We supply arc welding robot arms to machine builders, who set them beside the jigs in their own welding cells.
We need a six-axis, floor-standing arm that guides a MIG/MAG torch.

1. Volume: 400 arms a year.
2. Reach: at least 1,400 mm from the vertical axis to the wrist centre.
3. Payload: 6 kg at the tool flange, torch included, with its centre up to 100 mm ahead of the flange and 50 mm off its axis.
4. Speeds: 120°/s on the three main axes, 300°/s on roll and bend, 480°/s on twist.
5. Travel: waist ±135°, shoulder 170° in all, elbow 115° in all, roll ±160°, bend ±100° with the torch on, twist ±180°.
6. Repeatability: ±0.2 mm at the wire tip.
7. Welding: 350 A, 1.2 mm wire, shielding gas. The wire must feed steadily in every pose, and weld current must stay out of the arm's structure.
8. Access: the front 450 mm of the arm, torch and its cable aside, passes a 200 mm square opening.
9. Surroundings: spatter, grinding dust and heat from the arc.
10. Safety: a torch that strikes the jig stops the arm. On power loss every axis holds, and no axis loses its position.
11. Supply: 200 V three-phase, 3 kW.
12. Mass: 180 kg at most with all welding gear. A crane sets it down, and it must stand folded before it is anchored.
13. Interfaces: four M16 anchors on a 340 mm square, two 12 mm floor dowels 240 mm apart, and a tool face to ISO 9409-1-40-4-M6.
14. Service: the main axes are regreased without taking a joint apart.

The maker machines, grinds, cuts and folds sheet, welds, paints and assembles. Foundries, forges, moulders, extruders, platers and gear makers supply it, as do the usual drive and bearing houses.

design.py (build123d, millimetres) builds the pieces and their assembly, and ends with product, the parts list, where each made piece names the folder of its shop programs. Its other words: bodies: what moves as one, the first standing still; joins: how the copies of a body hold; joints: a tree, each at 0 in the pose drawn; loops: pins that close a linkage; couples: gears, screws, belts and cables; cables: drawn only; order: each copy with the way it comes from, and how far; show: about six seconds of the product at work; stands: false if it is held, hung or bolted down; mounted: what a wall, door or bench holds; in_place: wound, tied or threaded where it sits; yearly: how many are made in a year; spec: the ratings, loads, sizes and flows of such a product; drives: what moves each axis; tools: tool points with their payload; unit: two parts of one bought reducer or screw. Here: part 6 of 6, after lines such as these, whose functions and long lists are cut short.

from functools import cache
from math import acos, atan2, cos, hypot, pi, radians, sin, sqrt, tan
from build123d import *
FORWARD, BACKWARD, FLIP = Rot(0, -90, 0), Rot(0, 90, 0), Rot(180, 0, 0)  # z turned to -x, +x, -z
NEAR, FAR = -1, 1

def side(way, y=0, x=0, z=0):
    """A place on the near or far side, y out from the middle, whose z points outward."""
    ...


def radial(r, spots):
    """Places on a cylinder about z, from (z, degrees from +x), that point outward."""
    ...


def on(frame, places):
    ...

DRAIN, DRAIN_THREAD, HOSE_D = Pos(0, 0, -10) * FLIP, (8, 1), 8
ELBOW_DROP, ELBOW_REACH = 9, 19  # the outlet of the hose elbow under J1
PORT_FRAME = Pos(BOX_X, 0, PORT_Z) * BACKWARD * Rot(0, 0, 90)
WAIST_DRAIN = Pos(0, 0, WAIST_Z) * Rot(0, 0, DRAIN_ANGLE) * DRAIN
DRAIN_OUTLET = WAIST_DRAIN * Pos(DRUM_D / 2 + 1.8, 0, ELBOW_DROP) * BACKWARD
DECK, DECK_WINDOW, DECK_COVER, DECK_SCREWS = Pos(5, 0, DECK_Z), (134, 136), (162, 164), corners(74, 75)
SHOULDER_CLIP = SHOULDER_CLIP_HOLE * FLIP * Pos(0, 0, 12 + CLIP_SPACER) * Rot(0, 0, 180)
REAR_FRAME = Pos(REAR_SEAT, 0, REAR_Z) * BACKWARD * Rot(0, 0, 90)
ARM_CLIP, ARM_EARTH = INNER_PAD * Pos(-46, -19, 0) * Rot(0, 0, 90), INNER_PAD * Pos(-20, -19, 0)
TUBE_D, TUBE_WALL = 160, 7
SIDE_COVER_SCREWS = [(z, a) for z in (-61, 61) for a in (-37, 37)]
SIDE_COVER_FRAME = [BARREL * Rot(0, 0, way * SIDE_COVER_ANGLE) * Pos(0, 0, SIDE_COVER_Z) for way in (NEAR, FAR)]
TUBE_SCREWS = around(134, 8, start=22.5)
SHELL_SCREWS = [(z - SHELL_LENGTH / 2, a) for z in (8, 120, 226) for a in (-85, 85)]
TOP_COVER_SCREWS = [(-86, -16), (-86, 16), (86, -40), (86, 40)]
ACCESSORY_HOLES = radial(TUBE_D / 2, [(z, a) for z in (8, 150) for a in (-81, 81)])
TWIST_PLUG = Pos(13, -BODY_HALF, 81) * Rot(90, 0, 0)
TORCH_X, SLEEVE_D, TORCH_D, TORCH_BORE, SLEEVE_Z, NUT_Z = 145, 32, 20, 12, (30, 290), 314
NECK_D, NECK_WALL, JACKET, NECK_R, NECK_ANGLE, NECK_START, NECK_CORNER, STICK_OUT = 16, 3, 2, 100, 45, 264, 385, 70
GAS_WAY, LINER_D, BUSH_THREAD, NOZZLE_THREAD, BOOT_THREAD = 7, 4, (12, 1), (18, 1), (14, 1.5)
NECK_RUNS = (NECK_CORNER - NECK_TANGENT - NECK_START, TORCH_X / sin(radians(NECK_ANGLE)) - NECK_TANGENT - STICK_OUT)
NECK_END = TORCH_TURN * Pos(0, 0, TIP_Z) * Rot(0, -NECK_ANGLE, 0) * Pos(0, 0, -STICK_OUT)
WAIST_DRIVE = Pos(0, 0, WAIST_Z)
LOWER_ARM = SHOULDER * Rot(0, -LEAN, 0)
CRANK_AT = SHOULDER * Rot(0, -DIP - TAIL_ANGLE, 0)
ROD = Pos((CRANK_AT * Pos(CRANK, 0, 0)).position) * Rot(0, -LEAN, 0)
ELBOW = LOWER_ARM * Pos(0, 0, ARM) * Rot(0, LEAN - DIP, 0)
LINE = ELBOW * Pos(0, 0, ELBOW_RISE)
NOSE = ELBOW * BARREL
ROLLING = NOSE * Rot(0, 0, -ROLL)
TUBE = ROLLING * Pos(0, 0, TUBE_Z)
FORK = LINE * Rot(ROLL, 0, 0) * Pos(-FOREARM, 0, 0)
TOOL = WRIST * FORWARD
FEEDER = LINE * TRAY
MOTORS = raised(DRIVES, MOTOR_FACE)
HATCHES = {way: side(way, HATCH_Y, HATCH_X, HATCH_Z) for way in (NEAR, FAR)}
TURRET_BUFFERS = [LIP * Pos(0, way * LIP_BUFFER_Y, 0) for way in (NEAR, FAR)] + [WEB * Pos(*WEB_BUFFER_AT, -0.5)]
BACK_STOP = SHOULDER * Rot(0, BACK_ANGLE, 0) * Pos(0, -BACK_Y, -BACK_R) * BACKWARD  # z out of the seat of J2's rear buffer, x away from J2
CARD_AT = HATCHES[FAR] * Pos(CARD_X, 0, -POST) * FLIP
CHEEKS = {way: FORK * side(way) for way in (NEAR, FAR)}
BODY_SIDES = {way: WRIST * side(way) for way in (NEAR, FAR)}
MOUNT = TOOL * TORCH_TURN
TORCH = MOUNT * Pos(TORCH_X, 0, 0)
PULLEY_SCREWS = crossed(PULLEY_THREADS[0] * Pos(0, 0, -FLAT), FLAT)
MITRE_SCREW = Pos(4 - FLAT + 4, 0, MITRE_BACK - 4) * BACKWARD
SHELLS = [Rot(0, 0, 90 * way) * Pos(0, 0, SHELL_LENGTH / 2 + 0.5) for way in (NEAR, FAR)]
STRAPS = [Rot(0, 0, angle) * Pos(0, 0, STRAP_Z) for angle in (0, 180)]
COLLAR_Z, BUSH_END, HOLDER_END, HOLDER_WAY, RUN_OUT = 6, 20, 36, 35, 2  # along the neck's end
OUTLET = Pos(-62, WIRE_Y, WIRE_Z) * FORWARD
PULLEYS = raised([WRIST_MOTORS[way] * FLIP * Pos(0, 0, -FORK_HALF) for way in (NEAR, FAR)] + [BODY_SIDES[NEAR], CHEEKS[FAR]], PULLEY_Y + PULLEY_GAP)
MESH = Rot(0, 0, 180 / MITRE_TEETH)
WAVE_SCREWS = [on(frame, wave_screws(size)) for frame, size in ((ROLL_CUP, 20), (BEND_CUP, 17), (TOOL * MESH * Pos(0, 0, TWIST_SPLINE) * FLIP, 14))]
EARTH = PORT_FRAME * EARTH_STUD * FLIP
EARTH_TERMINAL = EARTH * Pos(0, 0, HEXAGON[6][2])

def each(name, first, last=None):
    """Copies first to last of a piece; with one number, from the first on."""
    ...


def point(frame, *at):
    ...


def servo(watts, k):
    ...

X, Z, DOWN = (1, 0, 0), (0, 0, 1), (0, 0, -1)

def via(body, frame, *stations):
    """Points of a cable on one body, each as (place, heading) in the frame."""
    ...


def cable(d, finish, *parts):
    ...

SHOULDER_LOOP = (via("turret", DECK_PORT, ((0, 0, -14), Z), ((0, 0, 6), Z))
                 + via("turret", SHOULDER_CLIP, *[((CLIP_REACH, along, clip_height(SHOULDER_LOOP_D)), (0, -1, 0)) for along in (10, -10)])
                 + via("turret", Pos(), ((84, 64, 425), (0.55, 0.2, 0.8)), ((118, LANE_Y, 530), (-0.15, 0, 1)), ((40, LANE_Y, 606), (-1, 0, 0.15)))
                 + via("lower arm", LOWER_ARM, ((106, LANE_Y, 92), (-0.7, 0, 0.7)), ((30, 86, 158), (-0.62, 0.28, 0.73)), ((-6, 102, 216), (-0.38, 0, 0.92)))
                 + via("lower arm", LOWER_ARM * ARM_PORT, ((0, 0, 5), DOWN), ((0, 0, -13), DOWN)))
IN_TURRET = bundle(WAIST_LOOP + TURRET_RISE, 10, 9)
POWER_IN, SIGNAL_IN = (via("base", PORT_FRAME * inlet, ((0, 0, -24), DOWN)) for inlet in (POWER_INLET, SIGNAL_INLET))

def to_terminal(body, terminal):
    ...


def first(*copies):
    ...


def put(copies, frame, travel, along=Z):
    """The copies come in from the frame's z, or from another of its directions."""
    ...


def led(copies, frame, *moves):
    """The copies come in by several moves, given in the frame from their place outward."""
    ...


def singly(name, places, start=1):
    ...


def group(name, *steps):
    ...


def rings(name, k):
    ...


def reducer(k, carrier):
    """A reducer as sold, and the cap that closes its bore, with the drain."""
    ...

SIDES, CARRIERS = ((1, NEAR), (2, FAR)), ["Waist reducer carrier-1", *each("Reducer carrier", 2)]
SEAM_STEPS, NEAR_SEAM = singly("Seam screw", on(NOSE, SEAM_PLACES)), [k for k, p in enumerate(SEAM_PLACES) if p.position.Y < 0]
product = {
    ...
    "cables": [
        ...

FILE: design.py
        cable(HOSE_D, "white plastic", via("base", WAIST_DRAIN, ((ELBOW_REACH - 10, 0, ELBOW_DROP), X)), via("base", DRAIN_OUTLET, ((0, 0, 0), Z))),  # J1's grease drain
        cable(4, "#8fb520 plastic", POWER_IN, via("base", PORT_FRAME, ((10, 14, -52), (1, -0.1, 0)), ((52, -6, -26), (0.2, -0.7, 0.7))), to_terminal("base", EARTH_TERMINAL)),
        cable(4, "#8fb520 plastic", POWER_IN, IN_TURRET[8], SHOULDER_LOOP, via("lower arm", LOWER_ARM, ((-46, 4, 238), (-0.5, -0.87, 0))), to_terminal("lower arm", LOWER_ARM * ARM_EARTH)),
        cable(LINER_D, "steel", via("flange", TORCH, ((0, 0, SLEEVE_Z[0] + 20), Z), ((0, 0, NECK_START + NECK_RUNS[0]), Z)),  # the torch cable's liner, which guides the wire to the tip
              via("flange", TOOL * NECK_END, ((0, 0, -NECK_RUNS[1]), Z), ((0, 0, HOLDER_END - 7), Z))),
    ],
    "order": [
        group("connector plate", first("Connector plate-1"), put(["Connector-1", "Power connector-1"], PORT_FRAME, 40), put("Connector nut-1", PORT_FRAME * FLIP, 30),
              put(each("Power connector screw, thread lock", 4), PORT_FRAME, 40), put(each("Power connector nut", 4), PORT_FRAME * FLIP, 30),
              put("Earth stud-1", PORT_FRAME, 30), put("Earth stud nut-1", EARTH, 30), put(["Earth terminal-1", "Earth terminal sleeve-1"], EARTH, 30), put("Earth lock nut-1", EARTH, 30)),
        *[reducer(k, carrier) for k, carrier in enumerate(CARRIERS, 1)],
        *[step for k, watts, n in ((1, 750, 1), (2, 1000, 1), (3, 750, 2)) for step in (
            group(f"motor {k}", first(*servo(watts, n)), put(f"Motor key-{k}", MOTORS[k - 1], 20, X), put(f"Reducer input gear-{k}", MOTORS[k - 1] * FLIP, 50),
                  put(f"Gear sealing ring-{k}", MOTORS[k - 1] * FLIP, 10), put(f"Gear bolt, thread lock-{k}", MOTORS[k - 1] * FLIP, 65)),
            group(f"plate {k}", first(f"Motor plate-{k}"), put(f"Input seal-{k}", MOTORS[k - 1], 20), put(f"Grease nipple-{k}", MOTORS[k - 1], 20),
                  put(f"Case O-ring-{k}", MOTORS[k - 1] * FLIP, 25)))],
        group("waist drive", first("@reducer 1"), put("@plate 1", WAIST_DRIVE, 40), put("@motor 1", WAIST_DRIVE, 100), put(each("Motor screw", 4), WAIST_DRIVE, 30)),
        group("turret cover", first("Turret cover-1"), put("Cover grommet-1", DECK, 10)),
        group("turret", first("Turret-1"), put("Harness grommet-1", FLIP, 25), put("@waist drive", FLIP, 190), put(each("Case screw", 16), FLIP, 70), *singly("Buffer", TURRET_BUFFERS + [BACK_STOP]),
              put("@turret cover", DECK, 15), put(each("Turret cover screw", 4), DECK, 15),
              *[put(copy, SHOULDER_CLIP, 55) for copy in ("Clamp spacer-1", "Shoulder clamp-1", "Shoulder clamp washer-1", "Shoulder clamp screw-1")]),
        group("crank", first("Crank-1"), put("Crank pin-1", side(NEAR), 40), put("Crank pin washer-1", side(FAR), 15), put("Crank pin bolt, thread lock-1", side(FAR), 30)),
        group("crank shaft", first("Crank shaft-1"), put(rings("Crank bearing", 1), side(NEAR), 40), put("Diamond pin-1", side(NEAR), 15)),
        group("lower arm", first("Lower arm-1"), put("@crank", CRANK_AT, 200, X), put("@crank shaft", side(FAR), 60), put(each("Crank screw", 6), side(FAR), 70),
              put(["Upper pad-1", "Lower pad-1"], LOWER_ARM * FORWARD, 20), put(each("Pad sleeve", 6), LOWER_ARM * FORWARD, 20), put(each("Pad screw", 6), LOWER_ARM * FORWARD, 20),
              led("Elbow clamp-1", LOWER_ARM, (20, 0, 0), (0, 3, 0), (110, 0, 0)), put("Arm clamp screw-1", LOWER_ARM, 120, X),
              put(["Earth terminal-2", "Earth terminal sleeve-2"], LOWER_ARM, 110, X), put("Earth screw, thread lock-1", LOWER_ARM, 120, X),
              put("Arm grommet-1", side(FAR), 20), *[put(each("Output O-ring", 6 * k - 5, 6 * k), side(way), 10) for k, way in SIDES]),
        group("rod", first("Rod tube-1"), put("Lower eye-1", ROD * FLIP, 30), put("Upper eye-1", ROD, 30), put("Strike plate-1", ROD * FORWARD, 10),
              *[put(copies, side(way), 25) for k, way in enumerate((NEAR, FAR, NEAR, FAR), 1) for copies in (rings("Rod bearing", k), f"Rod sealing disc-{k}")]),
        group("elbow housing", first("Elbow housing-1"), put("Elbow clamp-2", ELBOW * FLIP, 120), put("Elbow clamp screw-1", side(FAR), 35), led("Elbow clamp nut-1", ELBOW, (0, -15, 0), (0, 0, -120))),
        group("roll shaft", first("Roll shaft-1"), put(rings("Roll bearing", 2), NOSE * FLIP, 190)),
        group("roll flange", first("Roll flange-1"), put("Coil bush-2", NOSE * FLIP, 25), put("Diamond pin-3", NOSE * FLIP, 15), put("Diamond pin-5", NOSE, 15)),
        group("roll spline", first("Roll motor plate-1"), put("Roll circular spline-1", NOSE, 25), put(each("Roll spline screw", 12), NOSE, 25)),
        group("roll motor", first(*servo(200, 1)), put("Roll wave generator-1", NOSE, 25), *singly("Wave set screw, thread lock", WAVE_SCREWS[0])),
        group("roll drive", first("Roll housing-1"), put("@roll shaft", NOSE, 200), put(rings("Roll bearing", 1), NOSE * FLIP, 60), put("Roll shim-1", NOSE * FLIP, 50),
              put("Circlip-1", NOSE * FLIP, 50), put("Roll seal-1", NOSE, 50), put("Coil bush-1", NOSE, 25), put("Diamond pin-2", NOSE * FLIP, 15),
              put("Roll flexspline-1", NOSE * FLIP, 40), put(each("Cup screw, thread lock", 8), NOSE * FLIP, 45), put("@roll spline", NOSE * FLIP, 30), put(each("Roll plate screw", 4), NOSE * FLIP, 30),
              put("@roll motor", NOSE * FLIP, 40), put(each("Roll motor screw", 4), NOSE * FLIP, 20)),
        group("mitre shaft", first("Mitre shaft-1"), put("Twist wave generator-1", TOOL, 20), *singly("Wave set screw, thread lock", WAVE_SCREWS[2], 5)),
        group("mitre cartridge", first("Mitre cartridge-1"), put(rings("Input bearing", 5), TOOL * FLIP, 15), put(rings("Input bearing", 6), TOOL, 20), put("@mitre shaft", TOOL, 60),
              put("Mitre gear-2", TOOL * FLIP, 20), put("Mitre set screw, thread lock-2", TOOL * MESH * MITRE_SCREW, 15)),
        group("output", first("Output hub-1"), put("Twist flexspline-1", TOOL * FLIP, 20), put(each("Twist cup screw, thread lock", 6), TOOL * FLIP, 35),
              put("Hub shim-1", TOOL, 20), put(rings("Twist bearing", 1), TOOL, 20)),
        group("retainer", first("Retainer-1"), put("Twist seal-1", TOOL, 15)),
        group("twist drive", first("Twist housing-1"), put("Grease plug-1", TOOL * TWIST_PLUG, 20), put("Twist circular spline-1", TOOL * FLIP, 20), put("@output", TOOL, 50),
              put("Retainer shim-1", TOOL, 10), put("@retainer", TOOL, 15), put(each("Retainer screw", 6), TOOL, 25), put("Tool flange-1", TOOL, 30), put(each("Hub screw", 6), TOOL, 30), put("@mitre cartridge", TOOL * FLIP, 25),
              put(each("Twist spline screw", 6), TOOL * FLIP, 30)),
        group("wrist", first("Wrist body-1"), put(rings("Bend bearing", 1), CHEEKS[NEAR], 20), put(rings("Bend bearing", 2), CHEEKS[FAR], 20), put("@twist drive", TOOL, 60),
              put(each("Twist housing screw", 4), TOOL, 65)),
        group("bend shaft", first("Bend input shaft-1"), put("Bend wave generator-1", CHEEKS[NEAR], 20), *singly("Wave set screw, thread lock", WAVE_SCREWS[1], 3)),
        group("bend input", first("Bend input cover-1"), put(rings("Input bearing", 1), CHEEKS[NEAR], 20), put(rings("Input bearing", 2), CHEEKS[FAR], 15), put("@bend shaft", CHEEKS[NEAR], 45)),
        group("belt cartridge", first("Belt cartridge-1"), put(rings("Input bearing", 3), CHEEKS[FAR], 15), put(rings("Input bearing", 4), CHEEKS[NEAR], 15), put("Belt shaft-1", CHEEKS[NEAR], 65),
              put("Mitre gear-1", CHEEKS[FAR], 20), put("Mitre set screw, thread lock-1", BODY_SIDES[NEAR] * MITRE_SCREW, 15)),
        *[group(f"wrist motor {k}", first(*servo(100, k)), put(f"Wrist motor plate-{k}", CHEEKS[way], 35), put(each("Wrist motor screw", 4 * k - 3, 4 * k), CHEEKS[way], 20),
                put(f"Pulley-{k}", CHEEKS[way], 30), *singly("Pulley set screw, thread lock", on(PULLEYS[k - 1], PULLEY_SCREWS), 2 * k - 1)) for k, way in SIDES],
        *[group(f"trunnion {k}", first(f"Trunnion-{k}"), put(f"Bend shim-{k}", CHEEKS[-way], 15)) for k, way in SIDES],
        group("forearm", first("Fork-1"), put("@wrist", FORK * FORWARD, 120),
              *[step for k, way in SIDES for step in (put(f"@trunnion {k}", CHEEKS[way], 40), put(each("Trunnion screw", 6 * k - 5, 6 * k), CHEEKS[way], 25))],
              put("Friction shim-1", CHEEKS[FAR], 50), put("Bend flexspline-1", CHEEKS[FAR], 50), put(each("Cup screw, thread lock", 9, 14), CHEEKS[FAR], 55),
              put("Bend circular spline-1", CHEEKS[FAR], 25), put("@bend input", CHEEKS[FAR], 30),
              put(each("Bend spline screw", 12), CHEEKS[FAR], 30), put("@belt cartridge", CHEEKS[NEAR], 60), put(each("Cartridge screw", 4), CHEEKS[NEAR], 50),
              *[step for k, way in SIDES for step in (
                  put(f"Pulley shim-{k}", CHEEKS[way], 30), put(f"Pulley-{k + 2}", CHEEKS[way], 30),
                  *singly("Pulley set screw, thread lock", on(PULLEYS[k + 1], PULLEY_SCREWS), 2 * k + 3), put(f"@wrist motor {k}", CHEEKS[way], 120),
                  {"put": ["Twist belt-1" if way == NEAR else "Bend belt-1"], "in_place": "wound"},  # endless: it is laid over the flanges while the motor plate is slid forward
                  put(each("Wrist plate screw, thread lock", 4 * k - 3, 4 * k), CHEEKS[way], 20),
                  put(f"Fork cover-{k}", CHEEKS[way], 40), put(each("Fork cover screw", 5 * k - 4, 5 * k), CHEEKS[way], 45))],
              put("Diamond pin-4", TUBE * FLIP, 20), put("Forearm tube-1", TUBE * FLIP, 20), put(each("Fork screw", 6), TUBE * FLIP, 220), *singly("Blanking screw", on(TUBE, ACCESSORY_HOLES))),
        group("harness shell", first("Harness shell-1"), *[put(f"Seam strap-{k}", NOSE * STRAPS[k - 1], 15, (-1, 0, 0)) for k in (1, 2)], *[SEAM_STEPS[k] for k in NEAR_SEAM]),
        group("battery cover", first("Battery cover-1"), put(each("Standoff", 4), CARD_AT, 15), put(each("Card screw", 5, 8), HATCHES[FAR], 15), put("Battery card-1", CARD_AT, 15),
              put(each("Card screw", 4), CARD_AT, 15), put("Grommet-2", HATCHES[FAR], 10)),
        group("service cover", first("Service cover-1"), put("Grommet-1", HATCHES[NEAR], 10)),
        group("torch bracket", first("Torch bracket-1"), put(["Torch dowel-1", "Diamond pin-6"], TOOL, 15), put("Shock sensor-1", TOOL, 20), put(each("Sensor screw", 4), TOOL * FLIP, 40)),
        group("torch clamp", first("Torch clamp-1"), put(["Torch dowel-2", "Diamond pin-7"], TOOL * FLIP, 15), put("Torch dowel-3", MOUNT, 35, X)),
        group("torch adapter", first("Torch adapter-1"), put("Tool dowel-1", TOOL, 45)),
        group("torch", first("Torch body-1"), put("Neck socket-1", TOOL, 20), put("Torch neck-1", TOOL, 25), put("Tip holder-1", TOOL * NECK_END, 20),
              {"put": ["Neck jacket-1"], "in_place": "threaded"}, put("Neck ferrule-1", TOOL * FLIP, 295), put("Torch sleeve-1", TOOL * FLIP, 270),
              put("Cable boot-1", TOOL * FLIP, 30), put("Contact tip-1", TOOL * NECK_END, 20), put("Nozzle bush-1", TOOL * NECK_END, 75), put("Nozzle-1", TOOL * NECK_END, 60)),
        *[group(f"stand {k}", first(stand), put(each("Weld nut", 2 * k - 1, 2 * k), LINE * side(-way), 10)) for (k, way), stand in zip(SIDES, ("Near stand-1", "Far stand-1"))],
        group("conduit post", first("Conduit post-1"), put("Coupling bush-1", FEEDER, 10, X), put("Conduit coupling-1", FEEDER, 25, X),
              put("Coupling washer-1", FEEDER * FORWARD, 20), put("Coupling nut-1", FEEDER * FORWARD, 20)),
        group("hose support", first("Hose support-1"), put("Hose clamp-1", FEEDER * side(FAR), 20), put("Hose clamp screw-1", FEEDER * side(NEAR), 20)),
        group("feeder", first("Feeder tray-1"), put("@hose support", FEEDER * FLIP, 30), put(each("Support bolt", 2), FEEDER * side(NEAR), 25), put(each("Tray nut", 2), FEEDER * side(FAR), 20),
              put("@conduit post", FEEDER, 20), put(each("Tray bolt", 5, 6), FEEDER, 25), put(each("Tray nut", 3, 4), FEEDER * FLIP, 20), put("Feeder insulator-1", FEEDER, 20),
              put(["Feeder frame-1", "Feeder motor-1", "Feeder pressure arm-1", "Feed roll-1", *each("Straightening roll", 3), *each("Feeder pivot", 3)], FEEDER, 120),
              *[put(each(name, 4), FEEDER * FLIP, 30) for name in ("Feeder bush", "Feeder washer", "Feeder screw, thread lock")], put("Cable plug-1", FEEDER * OUTLET, 30)),
        group("stop post", first("Stop post-1"), put("Stop buffer-1", FLIP, 60)),
        group("base", first("Base-1"), put("Harness clamp-1", Pos(), 140), put("Harness clamp screw-1", Pos(), 150), put("@stop post", Pos(), 30), put("Stop screw-1", Pos(), 90),
              put("Drain outlet-1", DRAIN_OUTLET, 20)),
        group("pedestal", first("@turret"), put("@base", FLIP, 120), put(each("Waist screw", 6), FLIP, 70)),  # on the bench, with the turret upside down

        first("@pedestal"), put("@connector plate", PORT_FRAME, 40), put(each("Connector plate screw", 4), PORT_FRAME, 20), put("@lower arm", LOWER_ARM, 230),
        *[step for k, way in SIDES for step in (
            put(f"@reducer {k + 1}", side(way), 70), put(each("Output screw", 6 * k - 5, 6 * k), side(way), 90), put(f"@plate {k + 1}", side(way), 30),
            put(f"Shoulder ring-{k}", side(way), 70), put(each("Case screw", 16 * k + 1, 16 * k + 16), side(way), 75), put(f"@motor {k + 1}", side(way), 100),
            put(each("Motor screw", 4 * k + 1, 4 * k + 4), side(way), 30))],
        put("@rod", side(NEAR), 80), put("Pivot shim-1", side(NEAR), 15), put("Crank pin cap-1", side(NEAR), 15), put("Pivot screw, thread lock-1", side(NEAR), 30),
        put("@elbow housing", ELBOW, 130), put("Elbow shaft-1", side(NEAR), 160), put("Elbow collar-1", side(FAR), 40), put(each("Shaft bolt, thread lock", 2), ELBOW * FORWARD, 40), put("Rod pin-1", side(NEAR), 90),
        *[step for k, way in SIDES for step in (
            put(f"Elbow seal-{k}", side(way), 35), put(rings("Elbow bearing", k), side(way), 30), put(f"Elbow shim-{k}", side(way), 15), put(f"Elbow cap-{k}", side(way), 15),
            put(each("Elbow cap screw", 3 * k - 2, 3 * k), side(way), 25), put(f"Pivot shim-{k + 1}", side(way), 15), put(f"Pivot cap-{k}", side(way), 35), put(f"Pivot screw, thread lock-{k + 1}", side(way), 30))],
        put(each("Gland", 2), ELBOW, 20, X), put("@roll drive", NOSE, 150), put(each("Roll housing screw", 8), NOSE, 40), put("@roll flange", NOSE, 20), put(each("Roll flange screw", 6), NOSE, 40),
        put("@forearm", NOSE, 30), *[led(f"Tube screw-{k}", ROLLING * Rot(0, 0, p.orientation.Z), (0, 0, -32), (50, 0, 0)) for k, p in enumerate(TUBE_SCREWS, 1)],
        put("@harness shell", NOSE * SHELLS[0], 110, X), put("Harness shell-2", NOSE * SHELLS[1], 90, X), *[step for k, step in enumerate(SEAM_STEPS) if k not in NEAR_SEAM],
        *singly("Shell screw", [NOSE * shell * p for shell in SHELLS for p in radial(TUBE_D / 2, SHELL_SCREWS[:2])]),
        put(each("Motor lead plug", 3, 4) + each("Encoder lead plug", 3, 4), TUBE, 70, X), put(each("Motor lead plug", 2) + each("Encoder lead plug", 2), side(FAR), 50),
        put("Forearm cover-1", TUBE, 60, X), *singly("Forearm cover screw", on(TUBE, radial(TUBE_D / 2, TOP_COVER_SCREWS))),
        *[put(f"Elbow cover-{k}", ELBOW * frame, 40, X) for k, frame in enumerate(SIDE_COVER_FRAME, 1)],
        *singly("Elbow cover screw", [ELBOW * frame * p for frame in SIDE_COVER_FRAME for p in radial(TUBE_D / 2, SIDE_COVER_SCREWS)]),
        put("Arm cover-1", LOWER_ARM * REAR_FRAME, 20), put(each("Arm cover screw", 4), LOWER_ARM * REAR_FRAME, 20), put(each("Buffer", 5, 6), LOWER_ARM * REAR_FRAME, 20),
        put("@service cover", side(NEAR), 20), put(each("Hatch screw", 4), side(NEAR), 20), put("@battery cover", side(FAR), 30), put(each("Hatch screw", 5, 8), side(FAR), 20),
        put("@stand 1", LINE, 20), put("@stand 2", LINE, 20), put(each("Stand bolt, thread lock", 4), LINE, 25), put("@feeder", FEEDER, 50),
        *[put(each("Tray bolt", 2 * k - 1, 2 * k), FEEDER * side(way), 25) for k, way in SIDES],
        put("@torch adapter", TOOL, 20), put("@torch bracket", TOOL, 20), put(each("Tool screw", 4), TOOL, 60), put("@torch clamp", TOOL, 20), put(each("Torch clamp screw", 4), TOOL, 70),
        put("@torch", MOUNT, 30, X), put("Clamp cap-1", MOUNT, 30, X), put(each("Clamp cap screw", 4), MOUNT, 45, X),
    ],
    "show": [
        {"move": {"J2 shoulder": 30, "J3 elbow": 5, "J5 bend": -45}, "seconds": 1.2},
        {"move": {"J1 waist": -60, "J4 roll": -8, "J6 twist": 40}, "seconds": 1.2},
        {"move": {"J2 shoulder": 5, "J3 elbow": 12, "J5 bend": -55}, "seconds": 0.8},
        {"move": {"J1 waist": -25, "J2 shoulder": -8, "J3 elbow": 32, "J4 roll": 25, "J6 twist": -40}, "seconds": 2, "steady": True},
        {"move": {"J1 waist": 20, "J2 shoulder": 45, "J3 elbow": -35, "J4 roll": -30, "J5 bend": 10}, "seconds": 1.2},
        {"move": {"J1 waist": 0, "J2 shoulder": 0, "J3 elbow": 0, "J4 roll": 0, "J5 bend": 0, "J6 twist": 0}, "seconds": 1},
    ],
    "stands": False,
    "mounted": ["Base-1"],
    # The mass is an estimate: 145 kg of arm, 5 of feeder and 2.6 of torch.
    "spec": {"grams": 152600, "volts": 200, "watts": 3000,
             "flows": [{"of": "argon", "bar": 0.2, "in": point(TORCH, 0, 0, SLEEVE_Z[0] + 25), "out": point(TOOL * NECK_END, 5.5, 0, 54), "bore": 2}]},
}
for name, piece in product["pieces"].items():
    if "bought" not in piece:
        piece["folder"] = name.lower().replace(" ", "_")
